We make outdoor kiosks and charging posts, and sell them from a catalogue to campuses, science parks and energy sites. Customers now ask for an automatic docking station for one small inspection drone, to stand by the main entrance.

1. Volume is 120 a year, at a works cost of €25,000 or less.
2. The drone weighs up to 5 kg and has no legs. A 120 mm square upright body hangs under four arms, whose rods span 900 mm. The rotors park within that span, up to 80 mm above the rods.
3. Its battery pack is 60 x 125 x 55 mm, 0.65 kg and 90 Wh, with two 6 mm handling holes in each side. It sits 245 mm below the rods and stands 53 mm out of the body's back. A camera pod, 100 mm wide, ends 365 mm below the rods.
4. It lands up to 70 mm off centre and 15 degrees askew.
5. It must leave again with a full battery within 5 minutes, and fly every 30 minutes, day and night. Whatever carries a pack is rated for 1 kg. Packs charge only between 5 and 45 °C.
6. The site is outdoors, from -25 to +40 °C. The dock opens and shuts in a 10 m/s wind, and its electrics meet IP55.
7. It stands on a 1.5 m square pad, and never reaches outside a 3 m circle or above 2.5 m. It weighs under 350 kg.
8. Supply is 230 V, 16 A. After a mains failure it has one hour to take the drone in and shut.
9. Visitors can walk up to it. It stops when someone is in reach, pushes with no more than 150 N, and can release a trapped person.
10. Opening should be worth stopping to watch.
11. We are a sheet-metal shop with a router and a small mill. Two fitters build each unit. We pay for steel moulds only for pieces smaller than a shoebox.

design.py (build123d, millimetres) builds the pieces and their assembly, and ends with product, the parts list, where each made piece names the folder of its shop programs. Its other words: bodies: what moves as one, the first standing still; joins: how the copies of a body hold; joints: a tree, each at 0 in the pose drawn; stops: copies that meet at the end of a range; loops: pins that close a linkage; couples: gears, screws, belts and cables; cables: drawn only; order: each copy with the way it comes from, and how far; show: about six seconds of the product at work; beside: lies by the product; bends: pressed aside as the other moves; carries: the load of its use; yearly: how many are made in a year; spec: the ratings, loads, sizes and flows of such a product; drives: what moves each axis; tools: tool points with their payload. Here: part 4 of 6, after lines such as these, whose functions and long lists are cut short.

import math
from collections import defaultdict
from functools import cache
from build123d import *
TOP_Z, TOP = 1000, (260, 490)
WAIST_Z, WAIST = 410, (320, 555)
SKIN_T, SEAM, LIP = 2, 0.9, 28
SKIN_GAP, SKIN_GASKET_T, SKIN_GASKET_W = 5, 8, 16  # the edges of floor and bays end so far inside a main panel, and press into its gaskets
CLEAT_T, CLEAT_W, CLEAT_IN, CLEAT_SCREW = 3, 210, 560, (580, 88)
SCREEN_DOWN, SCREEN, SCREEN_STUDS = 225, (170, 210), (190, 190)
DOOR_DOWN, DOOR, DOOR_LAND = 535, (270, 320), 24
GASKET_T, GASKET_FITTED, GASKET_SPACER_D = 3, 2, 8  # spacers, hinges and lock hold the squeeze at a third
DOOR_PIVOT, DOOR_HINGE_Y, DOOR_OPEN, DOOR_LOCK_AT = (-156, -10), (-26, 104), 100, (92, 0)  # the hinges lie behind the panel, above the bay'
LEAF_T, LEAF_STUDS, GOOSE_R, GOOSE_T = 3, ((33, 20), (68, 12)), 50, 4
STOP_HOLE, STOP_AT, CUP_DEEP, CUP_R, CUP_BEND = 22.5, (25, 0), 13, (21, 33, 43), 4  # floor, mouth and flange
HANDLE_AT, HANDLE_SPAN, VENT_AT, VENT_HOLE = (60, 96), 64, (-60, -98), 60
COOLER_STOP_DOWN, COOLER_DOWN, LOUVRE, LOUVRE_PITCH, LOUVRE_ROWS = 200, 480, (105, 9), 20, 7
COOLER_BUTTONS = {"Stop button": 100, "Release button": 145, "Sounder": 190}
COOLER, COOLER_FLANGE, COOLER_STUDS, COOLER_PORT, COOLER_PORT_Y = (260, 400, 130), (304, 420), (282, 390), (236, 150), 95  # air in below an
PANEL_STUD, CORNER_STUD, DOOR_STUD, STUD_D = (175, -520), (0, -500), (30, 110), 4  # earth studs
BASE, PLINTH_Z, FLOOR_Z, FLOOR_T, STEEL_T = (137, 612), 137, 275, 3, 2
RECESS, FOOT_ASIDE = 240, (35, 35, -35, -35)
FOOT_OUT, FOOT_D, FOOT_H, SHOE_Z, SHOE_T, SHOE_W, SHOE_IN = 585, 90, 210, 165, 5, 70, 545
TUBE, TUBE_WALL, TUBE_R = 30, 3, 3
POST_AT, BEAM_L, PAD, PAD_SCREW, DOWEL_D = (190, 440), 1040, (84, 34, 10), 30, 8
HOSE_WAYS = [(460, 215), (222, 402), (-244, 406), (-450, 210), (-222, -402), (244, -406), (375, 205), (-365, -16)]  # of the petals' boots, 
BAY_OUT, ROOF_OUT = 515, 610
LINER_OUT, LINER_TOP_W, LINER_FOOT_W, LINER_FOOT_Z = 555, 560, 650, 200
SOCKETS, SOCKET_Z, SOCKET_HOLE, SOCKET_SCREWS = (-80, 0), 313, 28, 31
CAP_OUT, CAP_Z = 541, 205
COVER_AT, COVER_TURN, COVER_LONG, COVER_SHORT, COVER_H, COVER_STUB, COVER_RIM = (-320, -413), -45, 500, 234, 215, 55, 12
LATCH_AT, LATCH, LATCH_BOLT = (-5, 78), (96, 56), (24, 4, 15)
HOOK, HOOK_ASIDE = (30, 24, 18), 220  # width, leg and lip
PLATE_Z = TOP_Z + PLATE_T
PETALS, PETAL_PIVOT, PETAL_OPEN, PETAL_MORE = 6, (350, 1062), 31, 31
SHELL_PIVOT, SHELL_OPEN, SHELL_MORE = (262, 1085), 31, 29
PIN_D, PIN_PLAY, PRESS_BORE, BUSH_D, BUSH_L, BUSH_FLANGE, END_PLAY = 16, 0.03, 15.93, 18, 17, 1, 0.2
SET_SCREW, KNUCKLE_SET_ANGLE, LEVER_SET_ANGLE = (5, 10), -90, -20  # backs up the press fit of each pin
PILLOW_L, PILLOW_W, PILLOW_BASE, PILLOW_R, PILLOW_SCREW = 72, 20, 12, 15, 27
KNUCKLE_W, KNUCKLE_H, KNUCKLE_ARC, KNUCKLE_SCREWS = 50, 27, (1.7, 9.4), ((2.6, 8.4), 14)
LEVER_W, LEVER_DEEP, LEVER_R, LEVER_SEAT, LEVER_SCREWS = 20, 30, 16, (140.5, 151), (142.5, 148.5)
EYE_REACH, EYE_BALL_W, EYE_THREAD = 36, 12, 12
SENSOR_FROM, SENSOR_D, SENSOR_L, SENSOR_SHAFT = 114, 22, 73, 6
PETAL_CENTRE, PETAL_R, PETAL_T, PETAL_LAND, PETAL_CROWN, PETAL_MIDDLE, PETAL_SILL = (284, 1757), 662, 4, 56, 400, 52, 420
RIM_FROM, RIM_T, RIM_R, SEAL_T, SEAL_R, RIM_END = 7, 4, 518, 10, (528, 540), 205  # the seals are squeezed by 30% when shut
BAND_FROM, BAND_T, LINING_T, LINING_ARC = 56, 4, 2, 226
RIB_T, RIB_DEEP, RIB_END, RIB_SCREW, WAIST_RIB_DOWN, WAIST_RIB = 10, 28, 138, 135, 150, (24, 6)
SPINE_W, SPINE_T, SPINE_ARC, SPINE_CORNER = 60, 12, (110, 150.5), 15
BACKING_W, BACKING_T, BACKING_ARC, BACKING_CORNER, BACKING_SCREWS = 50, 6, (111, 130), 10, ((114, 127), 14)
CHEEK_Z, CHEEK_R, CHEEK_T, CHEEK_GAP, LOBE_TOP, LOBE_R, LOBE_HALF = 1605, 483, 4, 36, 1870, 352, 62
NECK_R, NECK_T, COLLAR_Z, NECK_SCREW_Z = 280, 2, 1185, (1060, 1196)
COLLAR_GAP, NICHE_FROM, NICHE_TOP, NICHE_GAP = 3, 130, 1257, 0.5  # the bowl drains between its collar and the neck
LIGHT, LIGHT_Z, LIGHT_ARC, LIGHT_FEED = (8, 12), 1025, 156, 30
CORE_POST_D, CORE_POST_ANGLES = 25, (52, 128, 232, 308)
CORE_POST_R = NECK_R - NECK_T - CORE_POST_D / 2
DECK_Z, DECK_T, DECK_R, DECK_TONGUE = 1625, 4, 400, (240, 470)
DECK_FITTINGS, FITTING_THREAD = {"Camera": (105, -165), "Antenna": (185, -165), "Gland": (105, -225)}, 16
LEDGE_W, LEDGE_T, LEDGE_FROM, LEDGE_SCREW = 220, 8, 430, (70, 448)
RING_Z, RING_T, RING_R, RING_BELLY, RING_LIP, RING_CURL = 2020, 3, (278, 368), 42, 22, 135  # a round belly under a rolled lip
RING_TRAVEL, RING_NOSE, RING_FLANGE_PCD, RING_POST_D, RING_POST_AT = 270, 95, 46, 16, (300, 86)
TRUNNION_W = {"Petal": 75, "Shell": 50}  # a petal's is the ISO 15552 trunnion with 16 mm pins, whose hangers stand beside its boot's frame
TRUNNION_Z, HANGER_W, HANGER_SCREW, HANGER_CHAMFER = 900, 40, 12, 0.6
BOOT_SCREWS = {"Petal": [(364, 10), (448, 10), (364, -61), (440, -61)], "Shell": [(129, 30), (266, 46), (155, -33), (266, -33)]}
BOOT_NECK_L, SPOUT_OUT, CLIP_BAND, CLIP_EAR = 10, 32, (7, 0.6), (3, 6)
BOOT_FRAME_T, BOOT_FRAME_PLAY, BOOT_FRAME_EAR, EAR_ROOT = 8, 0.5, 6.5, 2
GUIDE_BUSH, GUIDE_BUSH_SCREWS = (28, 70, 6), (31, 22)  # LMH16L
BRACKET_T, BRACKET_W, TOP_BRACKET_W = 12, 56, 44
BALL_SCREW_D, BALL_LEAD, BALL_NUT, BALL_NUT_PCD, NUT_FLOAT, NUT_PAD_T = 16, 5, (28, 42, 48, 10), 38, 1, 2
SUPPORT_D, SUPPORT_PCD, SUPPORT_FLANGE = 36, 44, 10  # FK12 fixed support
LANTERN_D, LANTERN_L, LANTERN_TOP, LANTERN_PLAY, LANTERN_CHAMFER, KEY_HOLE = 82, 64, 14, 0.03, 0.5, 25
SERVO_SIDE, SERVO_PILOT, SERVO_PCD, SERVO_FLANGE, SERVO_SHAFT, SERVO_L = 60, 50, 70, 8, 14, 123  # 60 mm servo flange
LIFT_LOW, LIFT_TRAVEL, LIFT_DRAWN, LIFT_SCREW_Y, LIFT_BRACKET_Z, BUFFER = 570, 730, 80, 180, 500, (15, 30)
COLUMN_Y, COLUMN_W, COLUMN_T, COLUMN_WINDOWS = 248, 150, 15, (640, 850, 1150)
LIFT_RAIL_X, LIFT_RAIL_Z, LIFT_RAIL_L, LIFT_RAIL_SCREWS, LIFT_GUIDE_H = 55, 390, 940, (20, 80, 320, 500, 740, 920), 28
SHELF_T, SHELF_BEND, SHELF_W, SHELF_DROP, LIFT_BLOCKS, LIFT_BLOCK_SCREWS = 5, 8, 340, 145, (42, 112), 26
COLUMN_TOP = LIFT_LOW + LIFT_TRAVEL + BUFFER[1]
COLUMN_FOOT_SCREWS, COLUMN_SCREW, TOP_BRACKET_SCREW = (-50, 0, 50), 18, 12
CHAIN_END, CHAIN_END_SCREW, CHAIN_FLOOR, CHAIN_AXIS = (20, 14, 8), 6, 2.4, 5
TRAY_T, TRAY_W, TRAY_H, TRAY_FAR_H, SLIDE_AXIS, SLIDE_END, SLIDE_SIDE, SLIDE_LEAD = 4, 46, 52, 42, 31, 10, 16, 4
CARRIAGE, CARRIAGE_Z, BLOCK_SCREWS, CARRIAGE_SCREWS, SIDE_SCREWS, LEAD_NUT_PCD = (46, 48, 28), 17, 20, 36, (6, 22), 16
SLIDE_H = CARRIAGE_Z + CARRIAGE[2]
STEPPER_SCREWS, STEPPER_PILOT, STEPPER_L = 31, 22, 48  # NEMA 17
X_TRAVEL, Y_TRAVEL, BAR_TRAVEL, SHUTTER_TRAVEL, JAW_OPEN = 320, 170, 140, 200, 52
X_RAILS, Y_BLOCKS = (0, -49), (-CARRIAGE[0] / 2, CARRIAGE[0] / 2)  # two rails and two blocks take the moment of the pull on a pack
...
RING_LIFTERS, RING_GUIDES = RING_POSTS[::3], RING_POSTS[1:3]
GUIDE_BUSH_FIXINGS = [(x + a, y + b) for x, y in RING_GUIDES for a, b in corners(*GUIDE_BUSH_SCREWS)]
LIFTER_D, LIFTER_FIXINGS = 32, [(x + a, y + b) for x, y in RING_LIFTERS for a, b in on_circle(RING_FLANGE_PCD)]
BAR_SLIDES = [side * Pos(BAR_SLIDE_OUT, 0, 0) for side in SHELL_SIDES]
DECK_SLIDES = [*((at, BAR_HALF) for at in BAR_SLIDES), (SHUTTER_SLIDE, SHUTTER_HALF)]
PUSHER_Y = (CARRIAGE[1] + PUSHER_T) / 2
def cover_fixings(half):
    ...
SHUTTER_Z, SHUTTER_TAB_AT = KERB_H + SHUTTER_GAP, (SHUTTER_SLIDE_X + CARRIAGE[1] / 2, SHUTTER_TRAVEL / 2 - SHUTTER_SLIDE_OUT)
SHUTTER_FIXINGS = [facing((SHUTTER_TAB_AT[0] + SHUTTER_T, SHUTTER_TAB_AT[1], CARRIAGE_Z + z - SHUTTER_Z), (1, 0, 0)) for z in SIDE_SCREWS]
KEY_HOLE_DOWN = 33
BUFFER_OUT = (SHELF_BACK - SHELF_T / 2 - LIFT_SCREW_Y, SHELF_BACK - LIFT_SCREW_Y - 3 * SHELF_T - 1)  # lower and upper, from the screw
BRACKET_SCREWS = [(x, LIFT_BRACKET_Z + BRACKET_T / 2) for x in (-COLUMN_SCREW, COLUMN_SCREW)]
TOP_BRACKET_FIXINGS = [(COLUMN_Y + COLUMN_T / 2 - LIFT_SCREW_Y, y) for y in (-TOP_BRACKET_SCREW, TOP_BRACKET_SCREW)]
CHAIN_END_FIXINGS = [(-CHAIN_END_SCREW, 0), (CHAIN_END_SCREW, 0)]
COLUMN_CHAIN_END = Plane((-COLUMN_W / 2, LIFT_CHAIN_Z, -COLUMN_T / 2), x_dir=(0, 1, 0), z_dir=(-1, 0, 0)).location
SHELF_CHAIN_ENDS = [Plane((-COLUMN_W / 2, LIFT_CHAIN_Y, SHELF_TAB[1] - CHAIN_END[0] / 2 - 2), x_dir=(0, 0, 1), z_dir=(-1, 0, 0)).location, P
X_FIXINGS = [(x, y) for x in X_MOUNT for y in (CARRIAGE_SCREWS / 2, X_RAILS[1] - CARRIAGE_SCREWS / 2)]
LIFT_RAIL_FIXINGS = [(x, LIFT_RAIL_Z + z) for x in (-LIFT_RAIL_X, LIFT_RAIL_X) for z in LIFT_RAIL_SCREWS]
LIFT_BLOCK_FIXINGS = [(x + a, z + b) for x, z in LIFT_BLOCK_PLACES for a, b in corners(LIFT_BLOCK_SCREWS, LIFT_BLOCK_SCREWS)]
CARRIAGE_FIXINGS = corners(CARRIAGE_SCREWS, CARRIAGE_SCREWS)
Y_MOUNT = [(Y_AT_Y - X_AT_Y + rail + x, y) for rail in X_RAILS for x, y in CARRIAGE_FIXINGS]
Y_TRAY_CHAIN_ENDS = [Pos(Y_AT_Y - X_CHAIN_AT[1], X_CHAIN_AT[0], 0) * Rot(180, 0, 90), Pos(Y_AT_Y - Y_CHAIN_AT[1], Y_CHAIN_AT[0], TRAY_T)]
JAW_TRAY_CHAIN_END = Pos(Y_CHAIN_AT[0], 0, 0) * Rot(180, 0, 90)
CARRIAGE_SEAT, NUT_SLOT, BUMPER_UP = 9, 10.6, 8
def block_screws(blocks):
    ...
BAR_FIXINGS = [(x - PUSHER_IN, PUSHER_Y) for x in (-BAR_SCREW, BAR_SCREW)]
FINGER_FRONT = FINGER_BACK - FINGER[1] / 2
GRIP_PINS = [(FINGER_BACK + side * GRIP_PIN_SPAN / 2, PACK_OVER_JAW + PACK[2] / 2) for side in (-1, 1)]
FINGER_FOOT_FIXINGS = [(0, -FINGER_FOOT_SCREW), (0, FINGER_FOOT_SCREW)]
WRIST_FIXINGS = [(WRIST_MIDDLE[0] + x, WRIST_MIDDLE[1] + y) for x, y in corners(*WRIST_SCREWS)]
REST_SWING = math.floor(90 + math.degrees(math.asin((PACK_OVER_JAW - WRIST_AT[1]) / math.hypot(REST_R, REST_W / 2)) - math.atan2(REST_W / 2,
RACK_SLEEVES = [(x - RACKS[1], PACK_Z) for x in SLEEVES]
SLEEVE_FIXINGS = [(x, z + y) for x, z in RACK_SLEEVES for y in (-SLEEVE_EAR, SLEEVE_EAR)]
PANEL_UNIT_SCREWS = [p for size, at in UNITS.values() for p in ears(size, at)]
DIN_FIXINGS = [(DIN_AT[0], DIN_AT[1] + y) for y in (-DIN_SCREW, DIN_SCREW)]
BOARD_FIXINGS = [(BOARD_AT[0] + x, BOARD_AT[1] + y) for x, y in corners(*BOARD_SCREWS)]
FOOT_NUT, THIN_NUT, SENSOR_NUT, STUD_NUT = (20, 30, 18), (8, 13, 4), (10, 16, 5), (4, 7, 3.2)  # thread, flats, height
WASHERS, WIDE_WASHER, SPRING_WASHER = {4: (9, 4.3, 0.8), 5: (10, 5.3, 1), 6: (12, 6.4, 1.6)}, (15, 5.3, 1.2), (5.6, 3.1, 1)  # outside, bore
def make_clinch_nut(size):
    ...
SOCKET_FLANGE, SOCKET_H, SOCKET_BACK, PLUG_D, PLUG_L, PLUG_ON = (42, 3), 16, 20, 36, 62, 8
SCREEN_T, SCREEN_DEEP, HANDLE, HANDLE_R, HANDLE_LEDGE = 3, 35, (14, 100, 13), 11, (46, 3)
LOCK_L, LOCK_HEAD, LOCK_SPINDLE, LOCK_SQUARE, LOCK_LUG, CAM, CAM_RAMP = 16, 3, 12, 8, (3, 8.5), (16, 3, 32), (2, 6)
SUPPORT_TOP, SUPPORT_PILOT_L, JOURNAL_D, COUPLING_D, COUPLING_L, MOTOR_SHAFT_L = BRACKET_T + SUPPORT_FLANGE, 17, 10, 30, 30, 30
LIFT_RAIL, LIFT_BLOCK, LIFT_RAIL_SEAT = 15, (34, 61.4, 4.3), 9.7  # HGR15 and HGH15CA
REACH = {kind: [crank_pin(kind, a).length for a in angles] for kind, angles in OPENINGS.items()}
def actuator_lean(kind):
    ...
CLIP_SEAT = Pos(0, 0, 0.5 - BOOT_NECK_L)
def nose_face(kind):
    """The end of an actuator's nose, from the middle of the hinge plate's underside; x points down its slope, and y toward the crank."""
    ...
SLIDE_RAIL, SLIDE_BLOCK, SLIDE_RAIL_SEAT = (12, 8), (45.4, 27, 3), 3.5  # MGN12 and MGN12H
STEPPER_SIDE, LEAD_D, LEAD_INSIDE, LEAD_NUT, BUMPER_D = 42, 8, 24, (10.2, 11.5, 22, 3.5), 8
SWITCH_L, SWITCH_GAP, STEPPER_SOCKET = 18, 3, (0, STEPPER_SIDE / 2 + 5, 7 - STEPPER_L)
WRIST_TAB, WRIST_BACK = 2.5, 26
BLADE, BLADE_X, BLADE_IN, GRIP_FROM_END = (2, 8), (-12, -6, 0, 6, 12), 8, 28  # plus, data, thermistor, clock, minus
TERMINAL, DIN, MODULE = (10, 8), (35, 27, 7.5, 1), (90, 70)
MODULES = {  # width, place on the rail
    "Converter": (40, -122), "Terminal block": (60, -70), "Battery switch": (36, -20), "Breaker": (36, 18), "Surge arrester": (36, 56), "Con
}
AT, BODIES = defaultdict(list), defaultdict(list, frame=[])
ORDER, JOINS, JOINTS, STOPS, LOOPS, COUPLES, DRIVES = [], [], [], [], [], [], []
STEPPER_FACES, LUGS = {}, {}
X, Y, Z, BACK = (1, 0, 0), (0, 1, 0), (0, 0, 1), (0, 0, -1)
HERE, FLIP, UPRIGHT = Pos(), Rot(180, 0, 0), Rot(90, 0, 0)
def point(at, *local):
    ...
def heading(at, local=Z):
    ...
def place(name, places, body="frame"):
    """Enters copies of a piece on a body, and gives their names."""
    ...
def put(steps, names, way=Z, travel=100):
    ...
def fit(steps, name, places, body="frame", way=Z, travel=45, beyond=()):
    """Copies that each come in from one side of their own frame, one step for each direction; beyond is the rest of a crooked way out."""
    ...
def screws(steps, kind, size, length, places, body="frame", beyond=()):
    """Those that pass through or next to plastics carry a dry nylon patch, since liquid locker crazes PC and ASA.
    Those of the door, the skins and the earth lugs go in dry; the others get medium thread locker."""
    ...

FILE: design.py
def on_washers(steps, kind, size, length, seats, body="frame"):
    fit(steps, f"Washer M{size}" if size > 4 else "Washer", seats, body, travel=5)
    screws(steps, kind, size, length, [seat * Pos(0, 0, WASHERS[size][2]) for seat in seats], body)


def on(frame, places):
    return [frame * p for p in places]


def join(kind, copies, *others):
    JOINS.extend([copy, other, kind] for copy in copies for other in others)


def mount(steps, name, bench, way=Z, travel=100, path=None):
    """What was built on a bench goes in as one."""
    steps.append({"group": name, "steps": bench})
    steps.append({"put": ["@" + name], **({"path": path} if path else {"from": list(way), "travel": travel})})


def joint(kind, name, parent, at, axis, limits=None, **more):
    JOINTS.append({"name": name, "type": kind, "on": parent, "moves": name, "at": point(at), "axis": heading(at, axis), **({"range": [round(v, 2) for v in limits]} if limits else {}), **more})


def stop(name, value, *between):
    STOPS.append({"joint": name, "at": round(value, 2), "between": list(between)})


def couple(follower, driver, ratio, *between):
    COUPLES.append({"follows": follower, "drive": driver, "ratio": ratio, "between": list(between), "unit": True})


def drive(name, by, rated, peak, speed, brake=False):
    DRIVES.append({"joint": name, "by": by, "rated": rated, "peak": peak, "speed": speed, "brake": brake})


def clinch(steps, size, places, sheet):
    join("press", fit(steps, f"Clinch nut M{size}", places, travel=5), *sheet)


def earth_screw(steps, name, at):
    LUGS[name] = at
    fit(steps, "Earth lug", [at], travel=150)
    screws(steps, "Cap", 4, 8, [at * Pos(0, 0, 1)])


def earth_stud(steps, name, face, sheet, body="frame"):
    """A flush stud in a skin, pressed in before the coat and masked; face is the skin's outside."""
    LUGS[name] = face * FLIP * Pos(0, 0, SKIN_T) * Rot(0, 0, -90)
    join("press", fit(steps, "Stud", [face * FLIP], body, BACK, 12), *sheet)
    fit(steps, "Earth lug", [LUGS[name]], body, travel=12)
    fit(steps, "Stud nut", [LUGS[name] * Pos(0, 0, 1)], body, travel=12)


def build_base():
    """The welded frame on its feet, with the site's sockets."""
    floor, plinths = fit(ORDER, "Floor", [Pos(0, 0, FLOOR_Z)]), []
    clinch(ORDER, 4, from_below(FLOOR_NUTS, FLOOR_Z - FLOOR_T), floor)
    join("weld", fit(ORDER, "Beam", [Pos(x, 0, FLOOR_Z - FLOOR_T - TUBE / 2) * UPRIGHT for x in (-POST_AT[0], POST_AT[0])], way=(0, -1, 0)), *floor)
    for side, piece in zip(SIDES, ("Plinth", "Plinth", "Recessed plinth", "Plinth")):
        plinths += fit(ORDER, piece, [side * Pos(0, 0, PLINTH_Z)], way=BACK, travel=140)
    feet = [side * Pos(FOOT_OUT, aside, 0) for side, aside in zip(SIDES, FOOT_ASIDE)]
    shoes = fit(ORDER, "Shoe", [at * Pos(0, 0, SHOE_Z) for at in feet], way=BACK, travel=140)
    join("weld", plinths + shoes, *floor)
    lip = sum(BASE) * cos(45) + COVER_RIM  # where the service cover's face stands
    join("weld", fit(ORDER, "Cover hook", [CORNERS[2] * Pos(lip + STEEL_T + 0.9, side * HOOK_ASIDE, PLINTH_Z - STEEL_T) for side in (-1, 1)], way=BACK), plinths[2])
    join("weld", fit(ORDER, "Cover hook", [CORNERS[2] * Pos(lip - STEEL_T - 0.4, -LATCH_AT[0], FLOOR_Z - FLOOR_T) * FLIP]), *floor)
    bays = fit(ORDER, "Bay", CORNERS[:3]) + fit(ORDER, "Socket bay", CORNERS[3:])
    join("weld", bays, *floor)
    liners = fit(ORDER, "Arch liner", [side * Plane((LINER_OUT, 0, 0), x_dir=Y, z_dir=X).location for side in CORNERS], travel=80)
    posts = fit(ORDER, "Post", from_above(POSTS, FLOOR_Z))
    pads = fit(ORDER, "Post pad", from_above(POSTS, TOP_Z))
    join("weld", posts, *floor)
    JOINS.extend([a, b, "weld"] for a, b in zip(liners + pads + shoes, bays + posts + plinths))
    first, second = from_above(DOWELS, TOP_Z - PAD[2])
    join("press", fit(ORDER, "Dowel", [first]), pads[0])
    join("press", fit(ORDER, "Diamond pin", [second * Rot(0, 0, math.degrees(math.atan2(POST_AT[1], POST_AT[0])))]), pads[-1])
    for k, at in enumerate(feet):
        bench = []
        fit(bench, "Foot", [at])
        fit(bench, "Foot nut", [at * Pos(0, 0, SHOE_Z - FOOT_NUT[2])], travel=70)
        mount(ORDER, f"foot {k + 1}", bench, BACK)
        fit(ORDER, "Foot nut", [at * Pos(0, 0, SHOE_Z + SHOE_T)], beyond=[heading(at, (0, -math.copysign(70, FOOT_ASIDE[k]), 0)), [0, 0, -120]])
    clinch(ORDER, 3, [at * p for at in SOCKET_FACES for p in from_below(corners(SOCKET_SCREWS, SOCKET_SCREWS), -STEEL_T)], bays[3:])
    for piece, at in zip(("Socket", "Network socket"), SOCKET_FACES):
        fit(ORDER, piece, [at])
    screws(ORDER, "Cap", 3, 8, [at * p for at in SOCKET_FACES for p in from_above(corners(SOCKET_SCREWS, SOCKET_SCREWS), SOCKET_FLANGE[1])])
    join("snap", fit(ORDER, "Hose grommet", from_above(HOSE_WAYS, FLOOR_Z), travel=20), *floor)
    fit(ORDER, "Scanner", from_above(SCANNERS, FLOOR_Z - FLOOR_T), way=BACK)
    screws(ORDER, "Cap", 5, 12, from_above(SCANNER_FIXINGS, FLOOR_Z))


def build_electrics():
    bench = []
    fit(bench, "Electrical plate", [Pos(0, 0, PANEL_Z)])
    fit(bench, "Hood post", from_above(HOOD_POSTS, PANEL_Z))
    screws(bench, "Cap", 5, 12, from_below(HOOD_POSTS, PANEL_Z - PANEL_T))
    for name, (_, at) in UNITS.items():
        fit(bench, name, from_above([at], PANEL_Z))
    screws(bench, "Cap", 4, 8, from_above(PANEL_UNIT_SCREWS, PANEL_Z + EAR_T))
    rail = fit(bench, "Mounting rail", [DIN_FACE])
    screws(bench, "Cap", 4, 8, from_above(DIN_FIXINGS, PANEL_Z + DIN[3]))
    for name, (_, x) in MODULES.items():
        join("snap", fit(bench, name, [DIN_FACE * Pos(x, 0)]), *rail)
    fit(bench, "Standoff", from_above(BOARD_FIXINGS, PANEL_Z))
    fit(bench, "Control board", from_above([BOARD_AT], PANEL_Z + BOARD_SPACER))
    screws(bench, "Cap", 3, 6, from_above(BOARD_FIXINGS, PANEL_Z + BOARD_SPACER + BOARD[2]))
    fit(ORDER, "Spacer", from_above(PANEL_FEET, FLOOR_Z))
    mount(ORDER, "electrics", bench, travel=800)
    screws(ORDER, "Cap", 4, 20, from_above(PANEL_FEET, PANEL_Z))
    fit(ORDER, "Backup battery", from_above([BACKUP_AT], FLOOR_Z), travel=800)
    fit(ORDER, "Heater", [Pos(*HEATER_AT, FLOOR_Z) * Rot(0, 0, 90)], travel=800)
    screws(ORDER, "Cap", 4, 8, from_above(FLOOR_UNIT_SCREWS, FLOOR_Z + EAR_T))
    earth_screw(ORDER, "mains", Pos(*EARTH_AT, FLOOR_Z))
    for k, side in enumerate(SIDES):
        earth_screw(ORDER, f"floor {k + 1}", side * Pos(*BOND_AT, FLOOR_Z))
    fit(ORDER, "Hood", [Pos(0, 0, HOOD_Z)], travel=500)
    screws(ORDER, "Button", 5, 12, from_above(HOOD_POSTS, HOOD_Z + SKIN_T))


def lift_drive(steps):
    """Ball screw, support and nut come as one, and the top bearing is pressed on while the screw's foot stands on the anvil; lantern, coupling and motor hang under the support."""
    bench, screw = [], place("Long ball screw", [LIFT_AXIS], "lift screw")
    nut = place("Ball nut", [LIFT_AXIS * Pos(0, 0, NUT_Z - LIFT_BRACKET_Z)], "lift")
    put(bench, screw + nut + place("Screw support", [LIFT_AXIS]))
    outer, inner = place("Bearing outer ring", [LIFT_TOP]), place("Bearing inner ring", [LIFT_TOP], "lift screw")
    put(bench, outer + inner, Z, 20)
    join("press", inner, *screw)
    mount(steps, "ball screw", bench, travel=950)
    fit(steps, "Lantern", [LIFT_AXIS], way=BACK, travel=60)
    screws(steps, "Cap", 4, 30, on(LIFT_AXIS, from_above(on_circle(SUPPORT_PCD), SUPPORT_TOP)))
    coupling = fit(steps, "Coupling", [LIFT_AXIS * Pos(0, 0, -KEY_HOLE_DOWN)], "lift screw", BACK, 60)
    motor = place("Servo stator", [SERVO_FACE]) + place("Servo rotor", [SERVO_FACE], "lift screw")
    put(steps, motor, BACK, 40)
    screws(steps, "Cap", 5, 16, on(SERVO_FACE, from_below(on_circle(SERVO_PCD), -SERVO_FLANGE)))
    join("clamp", coupling, *screw, motor[1])
    joint("hinge", "lift screw", "frame", LIFT_AXIS, Z)
    couple("lift screw", "lift", -360 / BALL_LEAD, *screw, *nut)
    drive("lift", motor, 720, 2100, 80, True)


def chain_ends(steps, places, body):
    fit(steps, "Chain end", places, body, travel=10)
    screws(steps, "Flat", 3, 6, [at * p for at in places for p in from_above(CHAIN_END_FIXINGS, CHAIN_FLOOR)], body)


SLIDES = {  # half length, rail screws, rails, blocks under a carriage, chain ends on the tray
    "X": (X_HALF, X_RAIL_SCREWS, X_RAILS, (0,), []), "Y": (Y_HALF, Y_RAIL_SCREWS, (0,), Y_BLOCKS, Y_TRAY_CHAIN_ENDS),
    "Jaw": (JAW_HALF, JAW_RAIL_SCREWS, (0,), (0,), [JAW_TRAY_CHAIN_END]), "Bar": (BAR_HALF, BAR_RAIL_SCREWS, (0,), (0,), []),
    "Shutter": (SHUTTER_HALF, SHUTTER_RAIL_SCREWS, (0,), (0,), []),
}


def slide(steps, kind, at, parent, riders, force, speed, mounts=(), after=None):
    """A tray with its guides, stepper and carriages. riders: (name, place as drawn, limits). Gives the frames on top of the carriages."""
    half, rail_screws, rails, blocks, ends = SLIDES[kind]
    name, nose = riders[0][0], CARRIAGE[0] * len(blocks) / 2
    axis, far = at * Pos(half + TRAY_T, 0, SLIDE_AXIS) * Rot(0, -90, 0), at * Pos(-half, 0, SLIDE_AXIS) * Rot(0, 90, 0)
    STEPPER_FACES[name] = parent, at, half
    bench = []
    bed = fit(bench, kind + " tray", [at], parent)
    join("press", fit(bench, "Screw bush", [far], parent, travel=10), *bed)
    bumpers = fit(bench, "Bumper", [far * Pos(0, SLIDE_SIDE, 0)], parent, travel=10)
    fit(bench, "Home switch", [far * Pos(0, -SLIDE_SIDE, SLIDE_END - SWITCH_GAP)], parent, BACK, 20)
    fit(bench, "Switch nut", [far * Pos(0, -SLIDE_SIDE, -TRAY_T) * FLIP], parent, travel=25)
    chain_ends(bench, on(at, ends), parent)
    mount(steps, name + " tray", bench, travel=60)
    screws(steps, "Cap", 4, 10, on(at, from_above(mounts, TRAY_T)), parent, [heading(at, (SLIDE_END, 0, 0)), heading(at, (0, 0, TRAY_H))])
    for y in rails:
        runners = [copy for body, u, _ in riders for copy in place("Slide block", [at * Pos(u + x, y, TRAY_T) for x in blocks], body)]
        put(steps, place(kind + " rail", [at * Pos(0, y, TRAY_T)], parent) + runners, heading(at), 60)
    seats = on(at, from_above([(x, y) for x in rail_screws for y in rails], TRAY_T + SLIDE_RAIL_SEAT))
    fit(steps, "Spring washer", seats, parent, travel=6)
    screws(steps, "Cap", 3, 8, [seat * Pos(0, 0, SPRING_WASHER[2]) for seat in seats], parent)
    faces = [at * Pos(u + nose, 0, SLIDE_AXIS) * Rot(0, -90, 0) for _, u, _ in riders]
    stepper, *nut_pieces = ("Jaw stepper", "Right-hand nut", "Left-hand nut") if len(riders) > 1 else ("Stepper", "Lead nut")
    nuts = [place(piece, [face], body)[0] for piece, face, (body, _, _) in zip(nut_pieces, faces, riders)]
    motor = place(stepper, [axis], parent) + place(kind + " screw", [axis], name + " screw")
    put(steps, motor + nuts, heading(at, X), 2 * half + 20)
    screws(steps, "Cap", 3, 8, on(axis, from_above(corners(STEPPER_SCREWS, STEPPER_SCREWS), TRAY_T)), parent)
    joint("hinge", name + " screw", parent, axis, BACK)
    drive(name, motor, force, min(2 * force, 150), speed)  # 150 N is the most that may push a person
    frames, carriages = [at * Pos(u, 0, CARRIAGE_Z) for _, u, _ in riders], []
    for frame, face, (body, u, limits) in zip(frames, faces, riders):
        carriages.append(fit(steps, "Long carriage" if len(blocks) > 1 else "Carriage", [frame * Pos(0, y) for y in rails], body)[0])
        screws(steps, "Cap", 3, 12, [frame * Pos(0, y) * p for y in rails for p in from_above(block_screws(blocks), CARRIAGE_SEAT)], body)
        screws(steps, "Cap", 3, 8, on(face, from_below([(0, side * LEAD_NUT_PCD / 2) for side in (-1, 1)], -LEAD_NUT[3])), body, [heading(at, (0, 0, 40))])
        bumpers += fit(steps, "Bumper", [frame * facing((nose, SLIDE_SIDE, BUMPER_UP), X)], body, travel=5)
        joint("slide", body, parent, frame, X, [v - u for v in limits], **({"after": after} if after else {}))
    couple(name + " screw", name, -360 / SLIDE_LEAD, motor[1], nuts[0])
    _, u, (low, high) = riders[0]
    stop(name, high - u, bumpers[1], *bed)
    stop(name, low - u, carriages[0], bumpers[-1] if len(riders) > 1 else bumpers[0])
    if len(riders) > 1:
        couple(riders[1][0], name + " screw", SLIDE_LEAD / 360, nuts[1], motor[1])
        stop(riders[1][0], u - high, carriages[1], bumpers[0])
        stop(riders[1][0], u - low, carriages[0], bumpers[-1])
    return [frame * Pos(0, 0, CARRIAGE[2]) for frame in frames]

def build_lift():
    bench = []
    fit(bench, "Column", [COLUMN_FACE])
    chain_ends(bench, [COLUMN_FACE * COLUMN_CHAIN_END], "frame")
    for x in (-LIFT_RAIL_X, LIFT_RAIL_X):
        runners = place("Lift block", on(COLUMN_FACE, from_above([(x, SHELF_Z - down) for down in LIFT_BLOCKS], 0)), "lift")
        put(bench, place("Lift rail", [COLUMN_FACE * Pos(x, LIFT_RAIL_Z)]) + runners, heading(COLUMN_FACE))
    screws(bench, "Cap", 4, 20, on(COLUMN_FACE, from_above(LIFT_RAIL_FIXINGS, LIFT_RAIL_SEAT)))
    fit(bench, "Lower bracket", [LIFT_AXIS], way=(-1, 0, 0))
    screws(bench, "Flat", 6, 30, on(COLUMN_FACE, from_below(BRACKET_SCREWS, -COLUMN_T)))
    low = fit(bench, "Buffer", [LIFT_AXIS * Pos(BUFFER_OUT[0], 0, BRACKET_T)])
    lift_drive(bench)
    fit(bench, "Nut pad", [LIFT_AXIS * Pos(0, 0, NUT_Z - LIFT_BRACKET_Z)], "lift", travel=950)
    shelf = fit(bench, "Shelf", [Pos(0, 0, SHELF_Z)], "lift", travel=950)
    on_washers(bench, "Cap", 4, 10, on(SHELF_FACE, from_above(LIFT_BLOCK_FIXINGS, 0)), "lift")
    bolts = lambda places: on(Pos(0, LIFT_SCREW_Y), places)
    screws(bench, "Cap", 5, 25, bolts(from_below(on_circle(BALL_NUT_PCD), NUT_Z - BALL_NUT[3])), "lift")
    fit(bench, "Washer M5", bolts(from_above(on_circle(BALL_NUT_PCD), SHELF_Z)), "lift", travel=30)
    fit(bench, "Stiff nut", [at * Rot(0, 0, 45 + 90 * k + 30) for k, at in enumerate(bolts(from_above(on_circle(BALL_NUT_PCD), SHELF_Z + WASHERS[5][2])))], "lift", travel=30)
    chain_ends(bench, on(Pos(0, 0, SHELF_Z), SHELF_CHAIN_ENDS), "lift")
    head = []
    fit(head, "Upper bracket", [LIFT_TOP])
    high = fit(head, "Buffer", [LIFT_TOP * Pos(BUFFER_OUT[1], 0, 0) * FLIP])
    mount(bench, "upper bracket", head)
    on_washers(bench, "Cap", 6, 25, on(LIFT_TOP, from_above(TOP_BRACKET_FIXINGS, BRACKET_T)))
    joint("slide", "lift", "frame", Pos(0, LIFT_SCREW_Y, SHELF_Z), Z, (-LIFT_DRAWN, LIFT_TRAVEL - LIFT_DRAWN))
    stop("lift", -LIFT_DRAWN, *shelf, *low)
    stop("lift", LIFT_TRAVEL - LIFT_DRAWN, *shelf, *high)
    build_handler(bench)
    mount(ORDER, "lift", bench, travel=800)
    screws(ORDER, "Cap", 8, 20, from_below([(x, COLUMN_Y + COLUMN_T / 2) for x in COLUMN_FOOT_SCREWS], FLOOR_Z - FLOOR_T))


def build_handler(steps):
    """Crossed slides and the gripper, stacked on the lift's shelf."""
    jaw_shut = (CARRIAGE[0] + SLIDE_END) / 2
    slide(steps, "X", X_SLIDE, "lift", [("handler x", 0, (-X_TRAVEL / 2, X_TRAVEL / 2))], 100, 60, X_FIXINGS, {"lift": LIFT_AT_SLEEVES})
    slide(steps, "Y", Y_SLIDE, "handler x", [("handler y", Y_DRAWN, (-Y_TRAVEL / 2, Y_TRAVEL / 2))], 100, 60, Y_MOUNT, {"lift": LIFT_AT_SLEEVES, "handler x": -SLEEVES[0]})
    jaws = [("right jaw", JAW_DRAWN, (jaw_shut, JAW_OPEN)), ("left jaw", -JAW_DRAWN, (-JAW_OPEN, -jaw_shut))]
    right, left = slide(steps, "Jaw", JAW_SLIDE, "handler y", jaws, 40, 20, CARRIAGE_FIXINGS)
    for at, body, inward in ((right, "right jaw", FLIP), (left, "left jaw", HERE)):
        bench, face = [], at * Plane.YZ.location
        finger = fit(bench, "Finger", [face], body)
        join("press", fit(bench, "Grip pin", [face * Pos(*p) * inward * Pos(0, 0, -FINGER[0] / 2) for p in GRIP_PINS], body, travel=20), *finger)
        fit(bench, "Finger foot", [at], body, BACK)
        screws(bench, "Flat", 5, 16, on(at, from_below(FINGER_FOOT_FIXINGS, 0)), body)
        mount(steps, body, bench)
        screws(steps, "Cap", 4, 12, on(at, from_above(CARRIAGE_FIXINGS, FINGER_FOOT)), body)
    plate = right * Pos(0, FINGER_FRONT, 0) * UPRIGHT
    wrist = plate * Pos(*WRIST_AT, WRIST_PLATE_T)
    fit(steps, "Wrist plate", [plate], "right jaw")
    screws(steps, "Flat", 4, 12, on(plate, from_above([(0, z) for z in FINGER_SCREWS], WRIST_PLATE_T)), "right jaw")
    motor = place("Wrist servo", [wrist], "right jaw") + place("Wrist horn", [wrist], "support arm")
    put(steps, motor, heading(wrist))
    screws(steps, "Cap", 3, 6, on(plate, from_above(WRIST_FIXINGS, WRIST_PLATE_T + WRIST_TAB)), "right jaw")
    fit(steps, "Support arm", [wrist * Pos(0, 0, HORN_OUT)], "support arm")
    screws(steps, "Cap", 3, 6, on(wrist, from_above([(0, -HORN_SCREW), (0, HORN_SCREW)], HORN_OUT + REST_T)), "support arm")
    joint("hinge", "support arm", "right jaw", wrist, BACK, (0, REST_SWING))
    drive("support arm", motor, 1, 2, 90)


def bearing_blocks(steps, name, piece, at, width):
    """Two bushed blocks go onto the ends of a pin, which lies along y."""
    for k, turn in enumerate(SHELL_SIDES):
        seat, bench = at * turn * Pos(0, pillow_offset(width), 0) * UPRIGHT, []
        bearing = fit(bench, piece, [seat])
        join("press", fit(bench, "Hinge bush", [seat * Pos(0, 0, PILLOW_W / 2)], travel=20), *bearing)
        mount(steps, f"{name} {k + 1}", bench, heading(seat, BACK), 30)


def actuator_frames(name):
    """An actuator's kind, its trunnion level and as it leans, and its rod end."""
    kind, level = "Petal" if name in PETAL_NAMES else "Shell", TRUNNIONS[[*PETAL_NAMES, *SHELL_NAMES].index(name)] * Pos(0, 0, TRUNNION_Z)
    leaning = level * actuator_lean(kind)
    return kind, level, leaning, leaning * Pos(0, 0, REACH[kind][1])


def rods(names, opening):
    """How far these actuators' rods stand out from where they are drawn; opening is SHUT or WIDE."""
    reach = REACH["Petal" if names is PETAL_NAMES else "Shell"]
    return {name + " rod": round(reach[opening] - reach[1], 2) for name in names}


def rod_end(steps, name, way):
    """It is turned on its stud until the petal stands in line, or the shut shell presses its seal, and then locked."""
    eye = actuator_frames(name)[3]
    put(steps, place("Rod end", [eye], name + " rod") + place("Rod end ball", [eye], name), heading(eye, way), 20)
    LOOPS.append({"between": [name + " rod", name], "type": "ball", "at": point(eye), "axis": heading(eye, Y)})


def crank_screw(steps, name, side):
    screws(steps, "Cap", 8, 30, [actuator_frames(name)[3] * facing((0, side * EYE_BALL_W / 2, 0), (0, side, 0))], name)


def boot_frames(name):
    """A boot's kind, its place under the hinge plate, and the nose that it ends on."""
    kind, side = DRIVE_SIDES[[*PETAL_NAMES, *SHELL_NAMES].index(name)]
    under = side * Pos(0, 0, TOP_Z)
    return kind, under, under * nose_face(kind)


def boot(steps, name, way, travel):
    """On the bench a boot and four spacers are glued to their frame, and the boot takes its hose and its clips."""
    (kind, under, nose), bench = boot_frames(name), []
    rubber, spout = fit(bench, kind + " boot", [under]), nose * Pos(SPOUT_OUT, 0)
    over_bellows = [heading(under, (80 if kind == "Shell" else 25, 0, -130))]
    frame = fit(bench, kind + " boot frame", [under * Pos(0, 0, -GASKET_FITTED)], way=BACK, travel=BOOT_FRAME_T, beyond=over_bellows)
    spacers = fit(bench, "Gasket spacer", on(under, from_below(BOOT_SCREWS[kind], 0)), way=BACK, travel=5)
    join("glue", rubber + spacers, *frame)
    join("clamp", fit(bench, "Spout clip", [spout * CLIP_SEAT * Rot(0, 0, 90)], way=BACK, travel=20), *rubber)
    join("press", fit(bench, "Hose tail", [spout * Pos(0, 0, -BOOT_NECK_L)], way=BACK, travel=20), *rubber)
    fit(bench, "Nose clip", [nose * CLIP_SEAT * Rot(0, 0, 180)], name + " actuator", BACK, 50)  # its ear is pinched once the nose is in
    mount(steps, name + " boot", bench, way, travel)


def boot_screws(steps, name):
    kind, under, _ = boot_frames(name)
    screws(steps, "Cap", 4, 16, on(under, from_below(BOOT_SCREWS[kind], -GASKET_FITTED - BOOT_FRAME_T)))


def actuator(steps, name, rated, speed, after):
    (kind, level, leaning, eye), bench = actuator_frames(name), []
    shoulder, limits = eye * Pos(0, 0, -EYE_REACH - THIN_NUT[2]), sorted(REACH[kind][k] - REACH[kind][1] for k in (SHUT, WIDE))
    unit = place(kind + " actuator", [leaning], name + " actuator") + place(kind + " actuator rod", [shoulder], name + " rod")
    put(bench, unit)
    fit(bench, "Lock nut", [shoulder], name + " rod", travel=20)
    if kind == "Shell":  # it has no room to come in along its rod, so it brings its boot with it
        boot(bench, name, heading(leaning), 170)
    bearing_blocks(bench, name + " hanger", "Hanger", level, TRUNNION_W[kind])
    if kind == "Petal":
        boot(steps, name, BACK, 40)
        boot_screws(steps, name)
    mount(steps, name + " drive", bench, path=[[0, 0, -90], heading(level, (-60, 0, -310))] if kind == "Shell" else [heading(leaning, (0, 0, -400))])
    screws(steps, "Flat", 6, 30, on(level, from_above(HANGER_FIXINGS[kind], PLATE_Z - TRUNNION_Z)))
    if kind == "Shell":
        boot_screws(steps, name)
    joint("hinge", name + " actuator", "frame", level, Y)
    joint("slide", name + " rod", name + " actuator", leaning, Z, limits, after=after)
    for value in limits:
        stop(name + " rod", value, *unit)
    drive(name + " rod", unit, rated, 2 * rated, speed, True)


def build_head():
    """The hinge plate with all that hangs under it, built on a bench and lowered over the lift."""
    head = []
    plate = fit(head, "Hinge plate", [Pos(0, 0, TOP_Z)])
    join("press", fit(head, "Grommet", on(Pos(0, 0, TOP_Z), CABLE_WAYS), travel=20), *plate)
    earth_screw(head, "hinge plate", Pos(*PLATE_BOND_AT, TOP_Z) * FLIP)
    fit(head, "Core post", [Rot(0, 0, a) * Pos(CORE_POST_R, 0, PLATE_Z) for a in CORE_POST_ANGLES])
    screws(head, "Cap", 8, 30, from_below(CORE_POSTS, TOP_Z))
    for name in PETAL_NAMES:
        actuator(head, name, 750, 14, {**rods(SHELL_NAMES, SHUT), "ring": -RING_TRAVEL})
    for name in SHELL_NAMES:
        actuator(head, name, 1250, 20, {**rods(PETAL_NAMES, WIDE), "ring": -RING_TRAVEL})
    build_magazine(head)
    mount(ORDER, "head", head, travel=1000)
    screws(ORDER, "Cap", 10, 25, from_above(PAD_SCREWS, PLATE_Z))
    screws(ORDER, "Cap", 6, 30, on(COLUMN_FACE, from_above(COLUMN_TOP_SCREWS, 0)), beyond=[[0, -90, 0], [0, 0, 450]])


def build_magazine(steps):
    for k, face in enumerate(RACK_FACES):
        bench = []
        rack = fit(bench, "Rack", [face])
        clinch(bench, 4, on(face, from_below(SLEEVE_FIXINGS, -RACK_T)), rack)
        for at in on(face, from_above(RACK_SLEEVES, 0)):
            sleeve = fit(bench, "Sleeve", [at])
            socket = place("Blade socket", [at])
            put(bench, socket + place("Contact blade", [at * Pos(x, 0) for x in BLADE_X]), heading(at, BACK))
            join("glue", socket, *sleeve)
            screws(bench, "Cap", 4, 10, on(at, from_above([(0, -SLEEVE_EAR), (0, SLEEVE_EAR)], SLEEVE_BACK)))
            if round(at.position.X) != SLEEVES[0]:  # this sleeve's pack is flying
                join("snap", fit(bench, "Battery pack", [at], travel=SLEEVE_L), *sleeve)
        mount(steps, f"magazine {k + 1}", bench, BACK, 600)
    screws(steps, "Cap", 6, 16, from_below(RACK_FIXINGS, TOP_Z - RACK_T))


def hinge(name, at, hub, hub_at, set_angle, kind, width, limits):
    """Hub, pin and two bushed pillows go down on the hinge plate as one. Gives the pin's copy."""
    bench = []
    hub = fit(bench, hub, [hub_at], name)
    pin = fit(bench, kind + " pin", [at * UPRIGHT], name, travel=100)
    join("press", pin, *hub)
    fit(bench, "Set screw", [hub_at * set_screw_at(set_angle, (PIN_D - PIN_PLAY) / 2 + SET_SCREW[1])], name, travel=20)
    side, along, away = (-1, 45, (250, 0, 0)) if kind == "Petal" else (1, 20, (0, 0, 130))
    rod_end(bench, name, (0, side, 0))  # the actuator's rod is run out over the plate, and turned into it there
    crank_screw(bench, name, side)
    path = [heading(actuator_frames(name)[2], (0, 0, along)), heading(at, away)]
    bearing_blocks(bench, name + " pillow", kind + " pillow", at, width)
    mount(ORDER, name + " hinge", bench, path=path)
    screws(ORDER, "Cap", 6, 25, on(at, from_above(pillow_screws((0, 0), width), PLATE_Z + PILLOW_BASE - at.position.Z)))
    joint("hinge", name, "frame", at, Y, limits)
    return pin


def build_neck():
    """The shells' hinges, a niche over each, and the neck round them; all seams get a bead of sealant."""
    for name, side in zip(SHELL_NAMES, SHELL_SIDES):
        bench, at = [], side * Pos(SHELL_PIVOT[0], 0, SHELL_PIVOT[1])
        hinge(name, at, "Shell lever", at * Rot(0, SHELL_OPEN, 0), LEVER_SET_ANGLE, "Shell", LEVER_W, (-SHELL_OPEN, SHELL_MORE))
        roof = fit(bench, "Niche roof", [side * Pos(0, 0, NICHE_TOP)])
        walls = [fit(bench, "Niche wall", [side * Pos(NICHE_FROM, y * (CHEEK_GAP + NECK_T / 2), PLATE_Z) * UPRIGHT], way=(0, 0, -y))[0] for y in (-1, 1)]
        join("weld", walls, *roof)
        mount(ORDER, name + " niche", bench, travel=650)
        join("glue", walls, "Hinge plate-1")
    for side in SHELL_SIDES:
        bench = []
        neck = fit(bench, "Neck", [side * Pos(0, 0, PLATE_Z)])
        join("glue", fit(bench, "Light strip", [side * Pos(0, 0, LIGHT_Z)], way=Y), *neck)
        mount(ORDER, f"neck {len(AT['Neck'])}", bench, path=[heading(side, (0, 2, 0)), [0, 0, 650]])
        screws(ORDER, "Button", 5, 12, on(side, round_neck(NECK_R, NECK_SCREW_Z[0])))
        join("glue", neck, "Hinge plate-1")
    join("glue", fit(ORDER, "Neck sill", [side * Pos(0, 0, PLATE_Z) for side in SHELL_SIDES], way=X, travel=60), "Hinge plate-1")


def build_hinges():
    join("glue", fit(ORDER, "Slot kerb", [side * Pos(0, 0, PLATE_Z) for side in PETAL_SIDES], travel=40), "Hinge plate-1")
    for name, side in zip(PETAL_NAMES, PETAL_SIDES):
        at = side * Pos(PETAL_PIVOT[0], 0, PETAL_PIVOT[1])
        pin = hinge(name, at, "Knuckle", at, KNUCKLE_SET_ANGLE, "Petal", KNUCKLE_W, (-PETAL_OPEN, PETAL_MORE))
    bench = []
    fit(bench, "Sensor bracket", [side * Pos(PETAL_PIVOT[0], -SENSOR_FROM, PLATE_Z)])
    shaft = place("Encoder shaft", [SENSOR_FACE], name)
    put(bench, place("Encoder case", [SENSOR_FACE]) + shaft, heading(SENSOR_FACE))
    fit(bench, "Encoder nut", [SENSOR_FACE * Pos(0, 0, -STEEL_T) * FLIP], travel=90)
    mount(ORDER, "encoder", bench, heading(SENSOR_FACE), 20)
    join("glue", shaft, *pin)  # retaining compound
    screws(ORDER, "Cap", 5, 10, on(side, from_above(SENSOR_FIXINGS, PLATE_Z + STEEL_T)))


def panel_button(steps, piece, at, body="frame"):
    fit(steps, piece, [at], body)
    fit(steps, "Stop button nut", [at * Pos(0, 0, -SKIN_T) * FLIP], body)


def build_door(steps, panel):
    """It hangs on two concealed friction hinges, which hold it open on the leaning face."""
    bench, door = [], DOOR_FACE * Pos(0, 0, GASKET_FITTED)
    lock, hinges = door * Pos(*DOOR_LOCK_AT, SKIN_T), on(DOOR_FACE, from_above(DOOR_HINGES, DOOR_PIVOT[1]))
    sheet = fit(bench, "Door", [door], "door")
    join("weld", fit(bench, "Stop cup", [CUP_FLOOR], "door", BACK), *sheet)
    earth_stud(bench, "door", door * Pos(*DOOR_STUD, SKIN_T), sheet, "door")
    join("press", fit(bench, "Stud", on(door, from_below(hinge_studs(1), SKIN_T)), "door", BACK, 12), *sheet)
    fit(bench, "Handle", [door * Pos(*HANDLE_AT, SKIN_T)], "door")
    screws(bench, "Cap", 5, 10, on(door, from_below(HANDLE_SCREWS, 0)), "door")
    join("snap", fit(bench, "Vent", [door * Pos(*VENT_AT, SKIN_T)], "door"), *sheet)
    panel_button(bench, "Stop button", CUP_FLOOR, "door")
    barrel = place("Door lock", [lock], "door") + place("Lock spindle", [lock], "door lock")
    put(bench, barrel, heading(lock))
    fit(bench, "Stop button nut", [lock * Pos(0, 0, -SKIN_T) * FLIP], "door")
    join("press", fit(steps, "Stud", on(DOOR_FACE, from_below(hinge_studs(0), 0)), way=BACK, travel=12), *panel)
    join("glue", fit(steps, "Door gasket", [DOOR_FACE]), *panel)
    for at in hinges:
        leaves = place("Fixed leaf", [at]) + place("Moving leaf", [at], "door")
        put(steps, leaves, heading(at, BACK))
    fit(steps, "Stud nut", on(DOOR_FACE, from_below(hinge_studs(0), -SKIN_T - LEAF_T)), travel=12)
    mount(steps, "door", bench, heading(door))
    fit(steps, "Stud nut", on(door, from_below(hinge_studs(1), -LEAF_T)), "door", travel=12)
    fit(steps, "Lock cam", [lock], "door lock", BACK)
    screws(steps, "Button", 5, 8, [lock * Pos(0, 0, -LOCK_L - 0.2 - CAM[1]) * FLIP], "door lock")
    joint("hinge", "door", "frame", hinges[0], (0, -1, 0), (0, DOOR_OPEN), after={"door lock": 90}, holds_by=leaves)
    joint("hinge", "door lock", "door", lock, Z, (0, 90), holds_by=barrel)
    for name, value, pair in (("door", 0, leaves), ("door", DOOR_OPEN, leaves), ("door lock", 0, barrel), ("door lock", 90, barrel)):
        stop(name, value, *pair)


def build_cooler(steps, panel):
    studs = lambda z: on(COOLER_FACE, from_above(corners(*COOLER_STUDS), z))
    join("press", fit(steps, "Stud", studs(-SKIN_T), way=BACK, travel=12), *panel)
    fit(steps, "Cooler gasket", [COOLER_FACE])
    fit(steps, "Gasket spacer", studs(0), travel=12)
    fit(steps, "Cooler", [COOLER_FACE * Pos(0, 0, GASKET_FITTED)])
    fit(steps, "Stud nut", studs(GASKET_FITTED + EAR_T), travel=140)


def turned_over(face):
    """The place on a panel's left that answers to a face on its right; a flat piece lies there on its other side."""
    across = lambda v: Vector(-v.X, v.Y, v.Z)
    return Plane(across(face.origin), x_dir=across(face.x_dir), z_dir=-across(face.z_dir)).location


def build_skins():
    """Once all eight are on, their upright seams and their joint with the hinge plate get a bead of MS polymer sealant."""
    for k, side in enumerate(CORNERS):
        bench = []
        panel = fit(bench, "Corner panel", [side * CORNER_FACE.location])
        clinch(bench, 5, on(side, [*from_below(CORNER_LIP_SCREWS, TOP_Z - SKIN_T), *from_above(ROOF_SCREWS, WAIST_Z + SKIN_T)]), panel)
        earth_stud(bench, f"corner {k + 1}", side * CORNER_FACE.location * Pos(*CORNER_STUD), panel)
        mount(ORDER, f"corner {k + 1}", bench, heading(side, X))
        screws(ORDER, "Flat", 5, 20, on(side, from_above(CORNER_LIP_SCREWS, PLATE_Z)))
        screws(ORDER, "Cap", 5, 8, on(side, from_below(ROOF_SCREWS, WAIST_Z - STEEL_T)))
    for k, (side, piece) in enumerate(zip(SIDES, ("Door panel", "Front panel", "Cooler panel", "Front panel"))):
        bench, face = [], side * PANEL_FACE.location
        panel = fit(bench, piece, [face])
        cleat = fit(bench, "Panel cleat", [side * Pos(0, 0, FLOOR_Z)], way=(-1, 0, 0))
        join("weld", cleat, *panel)
        clinch(bench, 6, on(side, from_above(PANEL_CLEAT_SCREWS, FLOOR_Z + CLEAT_T)), cleat)
        clinch(bench, 5, on(side, from_below(PANEL_LIP_SCREWS, TOP_Z - SKIN_T)), panel)
        earth_stud(bench, f"panel {k + 1}", face * Pos(*PANEL_STUD), panel)
        for gasket, right in (("Tongue gasket", INSIDE_SKIN), ("Wing gasket", Plane(INSIDE_WING))):
            join("glue", fit(bench, gasket, [face * right.offset(-SKIN_GASKET_T).location], way=BACK) + fit(bench, gasket, [face * turned_over(right)]), *panel)
        if piece == "Door panel":
            join("press", fit(bench, "Stud", on(face * Pos(0, -SCREEN_DOWN), from_below(corners(*SCREEN_STUDS), 0)), way=BACK), *panel)
            fit(bench, "Screen", [face * Pos(0, -SCREEN_DOWN)], way=BACK)
            fit(bench, "Stud nut", on(face * Pos(0, -SCREEN_DOWN), from_below(corners(*SCREEN_STUDS), -SKIN_T - SCREEN_T)))
            build_door(bench, panel)
        if piece == "Cooler panel":
            for name, x in COOLER_BUTTONS.items():
                panel_button(bench, name, face * Pos(x, -COOLER_STOP_DOWN))
            build_cooler(bench, panel)
        mount(ORDER, f"panel {k + 1}", bench, heading(side, X), 250)
        screws(ORDER, "Flat", 5, 20, on(side, from_above(PANEL_LIP_SCREWS, PLATE_Z)))
        screws(ORDER, "Cap", 6, 12, on(side, from_below(PANEL_CLEAT_SCREWS, FLOOR_Z - FLOOR_T)), beyond=[[0, 0, -150]])

def build_deck():
    bench, top, under = [], Pos(0, 0, DECK_Z), DECK_Z - DECK_T
    deck = fit(bench, "Deck", [top])
    clinch(bench, 5, [side * p for side in SHELL_SIDES for p in from_below(LEDGE_FIXINGS, under)], deck)
    join("glue", fit(bench, "Hatch kerb", [top]), *deck)
    for name, at in DECK_FITTINGS.items():
        fit(bench, name, [top * Pos(*at)])
        fit(bench, "Fitting nut", from_below([at], under))
    kinds = [*((name, "Bar", "Slide cover", BAR_TRAVEL, BAR_DRAWN) for name in BAR_NAMES), ("shutter", "Shutter", "Shutter cover", SHUTTER_TRAVEL, -SHUTTER_TRAVEL / 2)]
    for (name, kind, cover, travel, drawn), (spot, half) in zip(kinds, DECK_SLIDES):
        unit, at = [], top * spot
        slide(unit, kind, at, "frame", [(name, drawn, (-travel / 2, travel / 2))], 100 if kind == "Bar" else 50, 30)
        mount(bench, name + " slide", unit)
        screws(bench, "Flat", 4, 8, on(at, from_below(corners(*BAR_MOUNT), -DECK_T)))
        fit(bench, cover, [at])
        screws(bench, "Cap", 4, 6, on(at, from_above(cover_fixings(half), SKIN_T)))
    fit(bench, "Shutter", [top * Pos(0, 0, SHUTTER_Z)], "shutter", travel=70)
    screws(bench, "Cap", 4, 10, on(top * Pos(0, 0, SHUTTER_Z), SHUTTER_FIXINGS), "shutter")
    for name, at in zip(BAR_NAMES, on(top, BAR_SLIDES)):
        carriage_at = at * Pos(BAR_DRAWN, 0)
        pusher = carriage_at * Pos(0, PUSHER_Y) * UPRIGHT
        post = fit(bench, "Pusher", [pusher], name, BACK)
        join("glue", post, *[copy for copy in BODIES[name] if copy.startswith("Carriage")])  # epoxy; the screws alone would slip when the bars turn a drone
        screws(bench, "Cap", 4, 20, on(pusher, from_below([(0, CARRIAGE_Z + z) for z in SIDE_SCREWS], -PUSHER_T / 2)), name)
        bar = fit(bench, "Centring bar", [carriage_at * Pos(0, 0, BAR_Z)], name)
        join("glue", bar, *post)
        join("glue", fit(bench, "Bar tape", [carriage_at * Pos(0, 0, BAR_Z)], name), *bar)
        screws(bench, "Cap", 4, 16, on(carriage_at, from_above(BAR_FIXINGS, BAR_Z + BAR_T)), name)
    fit(bench, "Guide bush", from_above(RING_GUIDES, under), way=BACK, travel=80)
    screws(bench, "Cap", 4, 10, from_below(GUIDE_BUSH_FIXINGS, under - GUIDE_BUSH[2]))
    for x, y in RING_LIFTERS:
        lifter = place("Ring lifter", [Pos(x, y, under) * Rot(0, 0, 180 * (x < 0))]) + place("Ring lifter rod", [Pos(x, y, RING_Z)], "ring")
        put(bench, lifter, BACK, 400)
    screws(bench, "Button", 5, 10, from_above(LIFTER_FIXINGS, DECK_Z))
    mount(ORDER, "deck", bench, travel=400)
    screws(ORDER, "Button", 6, 16, from_above(CORE_POSTS, DECK_Z))
    joint("slide", "ring", "frame", Pos(*RING_LIFTERS[-1], RING_Z), Z, (-RING_TRAVEL, 0))
    for value in (-RING_TRAVEL, 0):
        stop("ring", value, *lifter)
    drive("ring", lifter, 300, 500, 30, True)


def build_core():
    for k, side in enumerate(SHELL_SIDES):
        bench = []
        cheek = fit(bench, "Cheek", [side * Pos(0, 0, CHEEK_Z)])
        join("glue", fit(bench, "Cheek ledge", [side * Pos(0, 0, DECK_Z)], way=(0, -1, 0), travel=450), *cheek)
        fit(bench, "Ledge sleeve", on(side, from_above(LEDGE_FIXINGS, DECK_Z)), travel=12)
        fit(bench, "Collar sleeve", on(side, round_neck(NECK_R, NECK_SCREW_Z[1])), way=BACK, travel=12)
        mount(ORDER, f"cheek {k + 1}", bench, heading(side, Y), 450)
        for seats, length, beyond in ((from_above(LEDGE_FIXINGS, DECK_Z + LEDGE_T), 16, [[0, 0, 70], heading(side, (0, -250, 0)), [0, 0, 500]]), (round_neck(COLLAR_R, NECK_SCREW_Z[1]), 20, ())):
            fit(ORDER, "Wide washer", on(side, seats), travel=length, beyond=beyond)
            screws(ORDER, "Button", 5, length, [side * seat * Pos(0, 0, WIDE_WASHER[2]) for seat in seats], beyond=beyond)
    bench, at = [], Pos(0, 0, RING_Z)
    ring = fit(bench, "Landing ring", [at], "ring")
    join("glue", fit(bench, "Ring lamp", [at], "ring"), *ring)
    fit(ORDER, "Ring post", from_above(RING_GUIDES, RING_Z), "ring", travel=400)
    mount(ORDER, "ring", bench)
    screws(ORDER, "Button", 6, 16, from_above(RING_POSTS, RING_Z + RING_T), "ring")


def shell_frame(steps, name, ball):
    """Welded in a jig, and bonded into its shell along rim and rib. Gives these two."""
    edge = ball * Plane.YZ.location
    rim = fit(steps, "Shell rim", [edge * Pos(0, 0, RIM_FROM)], name)
    lining = fit(steps, "Rim lining", [edge * Pos(0, 0, RIM_FROM + RIM_T)], name)
    band = fit(steps, "Shell band", [edge * Pos(0, 0, BAND_FROM)], name)
    rib = fit(steps, "Shell rib", [ball * UPRIGHT], name, X)
    waist = fit(steps, "Waist rib", [ball * Pos(0, 0, -WAIST_RIB_DOWN) * turn for turn in (HERE, FLIP)], name, Y)
    join("weld", lining, *rim, *band)  # stitched
    join("weld", rib + waist, *band)
    join("weld", waist + fit(steps, "Shell backing", [ball], name, (sin(BACKING_ARC[0]), 0, cos(BACKING_ARC[0]))), *rib)
    return rim, rib


def build_flower():
    for name, side in zip(SHELL_NAMES, SHELL_SIDES):
        bench, frame, ball = [], [], side * Pos(SHELL_PIVOT[0], 0, SHELL_PIVOT[1]) * Rot(0, SHELL_OPEN, 0) * Pos(BALL.X, 0, BALL.Y)
        shell = fit(bench, "Shell", [ball], name)
        rim, rib = shell_frame(frame, name, ball)
        mount(bench, name + " frame", frame, heading(ball, (-1, 0, 0)), 560)
        join("glue", rim + rib, *shell)
        join("glue", fit(bench, "Shell seal", [ball * Plane.YZ.location * Pos(0, 0, RIM_FROM - SEAL_T)], name, BACK), *rim)
        fit(bench, "Spine", [ball], name, (sin(BACKING_ARC[0]), 0, cos(BACKING_ARC[0])))
        screws(bench, "Button", 5, 20, on(ball, radial(BACKING_R, *BACKING_FIXINGS, inside=True)), name)
        screws(bench, "Flat", 5, 30, on(ball, radial(LAND_R + SPINE_T, (RIB_SCREW,), (0,))), name)
        mount(ORDER, name, bench, path=[[0, 0, -5], [900 * v for v in heading(side, X)]])
        screws(ORDER, "Flat", 8, 30, on(ball, radial(LAND_R + SPINE_T, LEVER_SCREWS, (0,))), name)
    for name, side in zip(PETAL_NAMES, PETAL_SIDES):
        bench, centre = [], side * Pos(PETAL_CENTRE[0], 0, PETAL_CENTRE[1])
        fit(bench, "Arm", [centre], name)
        fit(bench, "Petal", [centre * PETAL_TURN], name, BACK)
        fit(bench, "Petal strip", [centre], name)
        screws(bench, "Button", 5, 16, on(centre, radial(STRIP_R, *STRIP_FIXINGS, inside=True)), name)
        mount(ORDER, name, bench, path=[[0, 0, 12], [700 * v for v in heading(side, X)]])
        screws(ORDER, "Cap", 6, 35, on(centre, radial(STRIP_R, *KNUCKLE_FIXINGS, inside=True)), name, [heading(side, (0, 200, 30)), heading(side, (*polar(700, 30), 0))])


def build_site():
    for piece, at in zip(("Plug", "Network plug"), SOCKET_FACES):
        fit(ORDER, piece, [at * Pos(0, 0, SOCKET_H - PLUG_ON)])
    for piece, name, at in zip(("Dust cap", "Network cap"), CAP_NAMES, CAP_FACES):
        bench = []
        cap = fit(bench, piece, [at], name)
        join("glue", fit(bench, "Cap seal", [at], name), *cap)
        mount(ORDER, name, bench, heading(CORNERS[3], X))
        joint("ball", name, "frame", at * Pos(CAP_EYE), Y, slack=True)
    bench, lying = [], Pos(*COVER_AT, 0) * Rot(0, 0, COVER_TURN)
    cover, latch = fit(bench, "Service cover", [lying]), lying * Pos(*LATCH_AT, COVER_RIM)
    join("snap", fit(bench, "Latch", [latch]), *cover)
    fit(bench, "Latch bolt", [latch], way=BACK)
    mount(ORDER, "cover", bench, heading(lying, (0, -1, 0)), 45)


PETAL_NAMES, SHELL_NAMES = [f"petal {k + 1}" for k in range(PETALS)], ["right shell", "left shell"]
BAR_NAMES, SHUT, WIDE = ["right bar", "left bar"], 0, 2
SHELF_Z, JAW_Y, LIFT_AT_SLEEVES = LIFT_LOW + LIFT_DRAWN, Y_AT_Y - Y_DRAWN - Y_BLOCKS[0], LIFT_SPARE - LIFT_DRAWN
NUT_Z, LIFT_AXIS = SHELF_Z - SHELF_T - NUT_PAD_T, Pos(0, LIFT_SCREW_Y, LIFT_BRACKET_Z) * Rot(0, 0, 90)
SERVO_FACE, LIFT_TOP = LIFT_AXIS * Pos(0, 0, -LANTERN_L) * Rot(0, 0, 90), LIFT_AXIS * Pos(0, 0, COLUMN_TOP - LIFT_BRACKET_Z)
DIN_FACE, DOOR_FACE = Pos(*DIN_AT, PANEL_Z) * Rot(0, 0, 90), PANEL_FACE.location * Pos(0, -DOOR_DOWN)
CUP_FLOOR = DOOR_FACE * Pos(*STOP_AT, GASKET_FITTED + SKIN_T - CUP_DEEP)
SOCKET_FACES = [CORNERS[3] * Plane((BAY_OUT, y, SOCKET_Z), x_dir=Y, z_dir=X).location for y in SOCKETS]
CAP_NAMES, CAP_EYE = ["mains cap", "network cap"], (0, PLUG_D / 2 + 6, 0)
CAP_FACES = [CORNERS[3] * Plane((CAP_OUT, y + 5, CAP_Z), x_dir=Y, z_dir=X).location * Rot(0, turn, 0) for y, turn in zip(SOCKETS, (0, 180))]
COLUMN_FACE, RACK_FACES = Pos(0, COLUMN_Y, 0) * UPRIGHT, [Pos(x, SLEEVE_BACK_Y, 0) * Rot(0, 0, 180) * UPRIGHT for x in RACKS]
COOLER_FACE = SIDES[2] * PANEL_FACE.location * Pos(0, -COOLER_DOWN, -SKIN_T) * Rot(0, 180, 0)
SHELF_FACE = COLUMN_FACE * Pos(0, SHELF_Z, LIFT_GUIDE_H + SHELF_T)
SENSOR_FACE = PETAL_SIDES[-1] * Pos(PETAL_PIVOT[0], -SENSOR_FROM, PETAL_PIVOT[1]) * UPRIGHT
X_SLIDE = Pos(0, X_AT_Y, SHELF_Z) * Rot(0, 0, 180)
Y_SLIDE = Pos(0, Y_AT_Y, SHELF_Z + SLIDE_H) * Rot(0, 0, -90)
JAW_SLIDE = Pos(0, JAW_Y, SHELF_Z + 2 * SLIDE_H)

for stage in (build_base, build_electrics, build_lift, build_head, build_neck, build_hinges, build_skins, build_deck, build_core, build_flower, build_site):
    stage()

if __name__ == "__main__":
    assembly = Compound(children=[
        *[at * make_floor() for at in AT["Floor"]],  # Floor
        *[at * make_clinch_nut(4) for at in AT["Clinch nut M4"]],  # Clinch nut M4
        *[at * make_beam() for at in AT["Beam"]],  # Beam
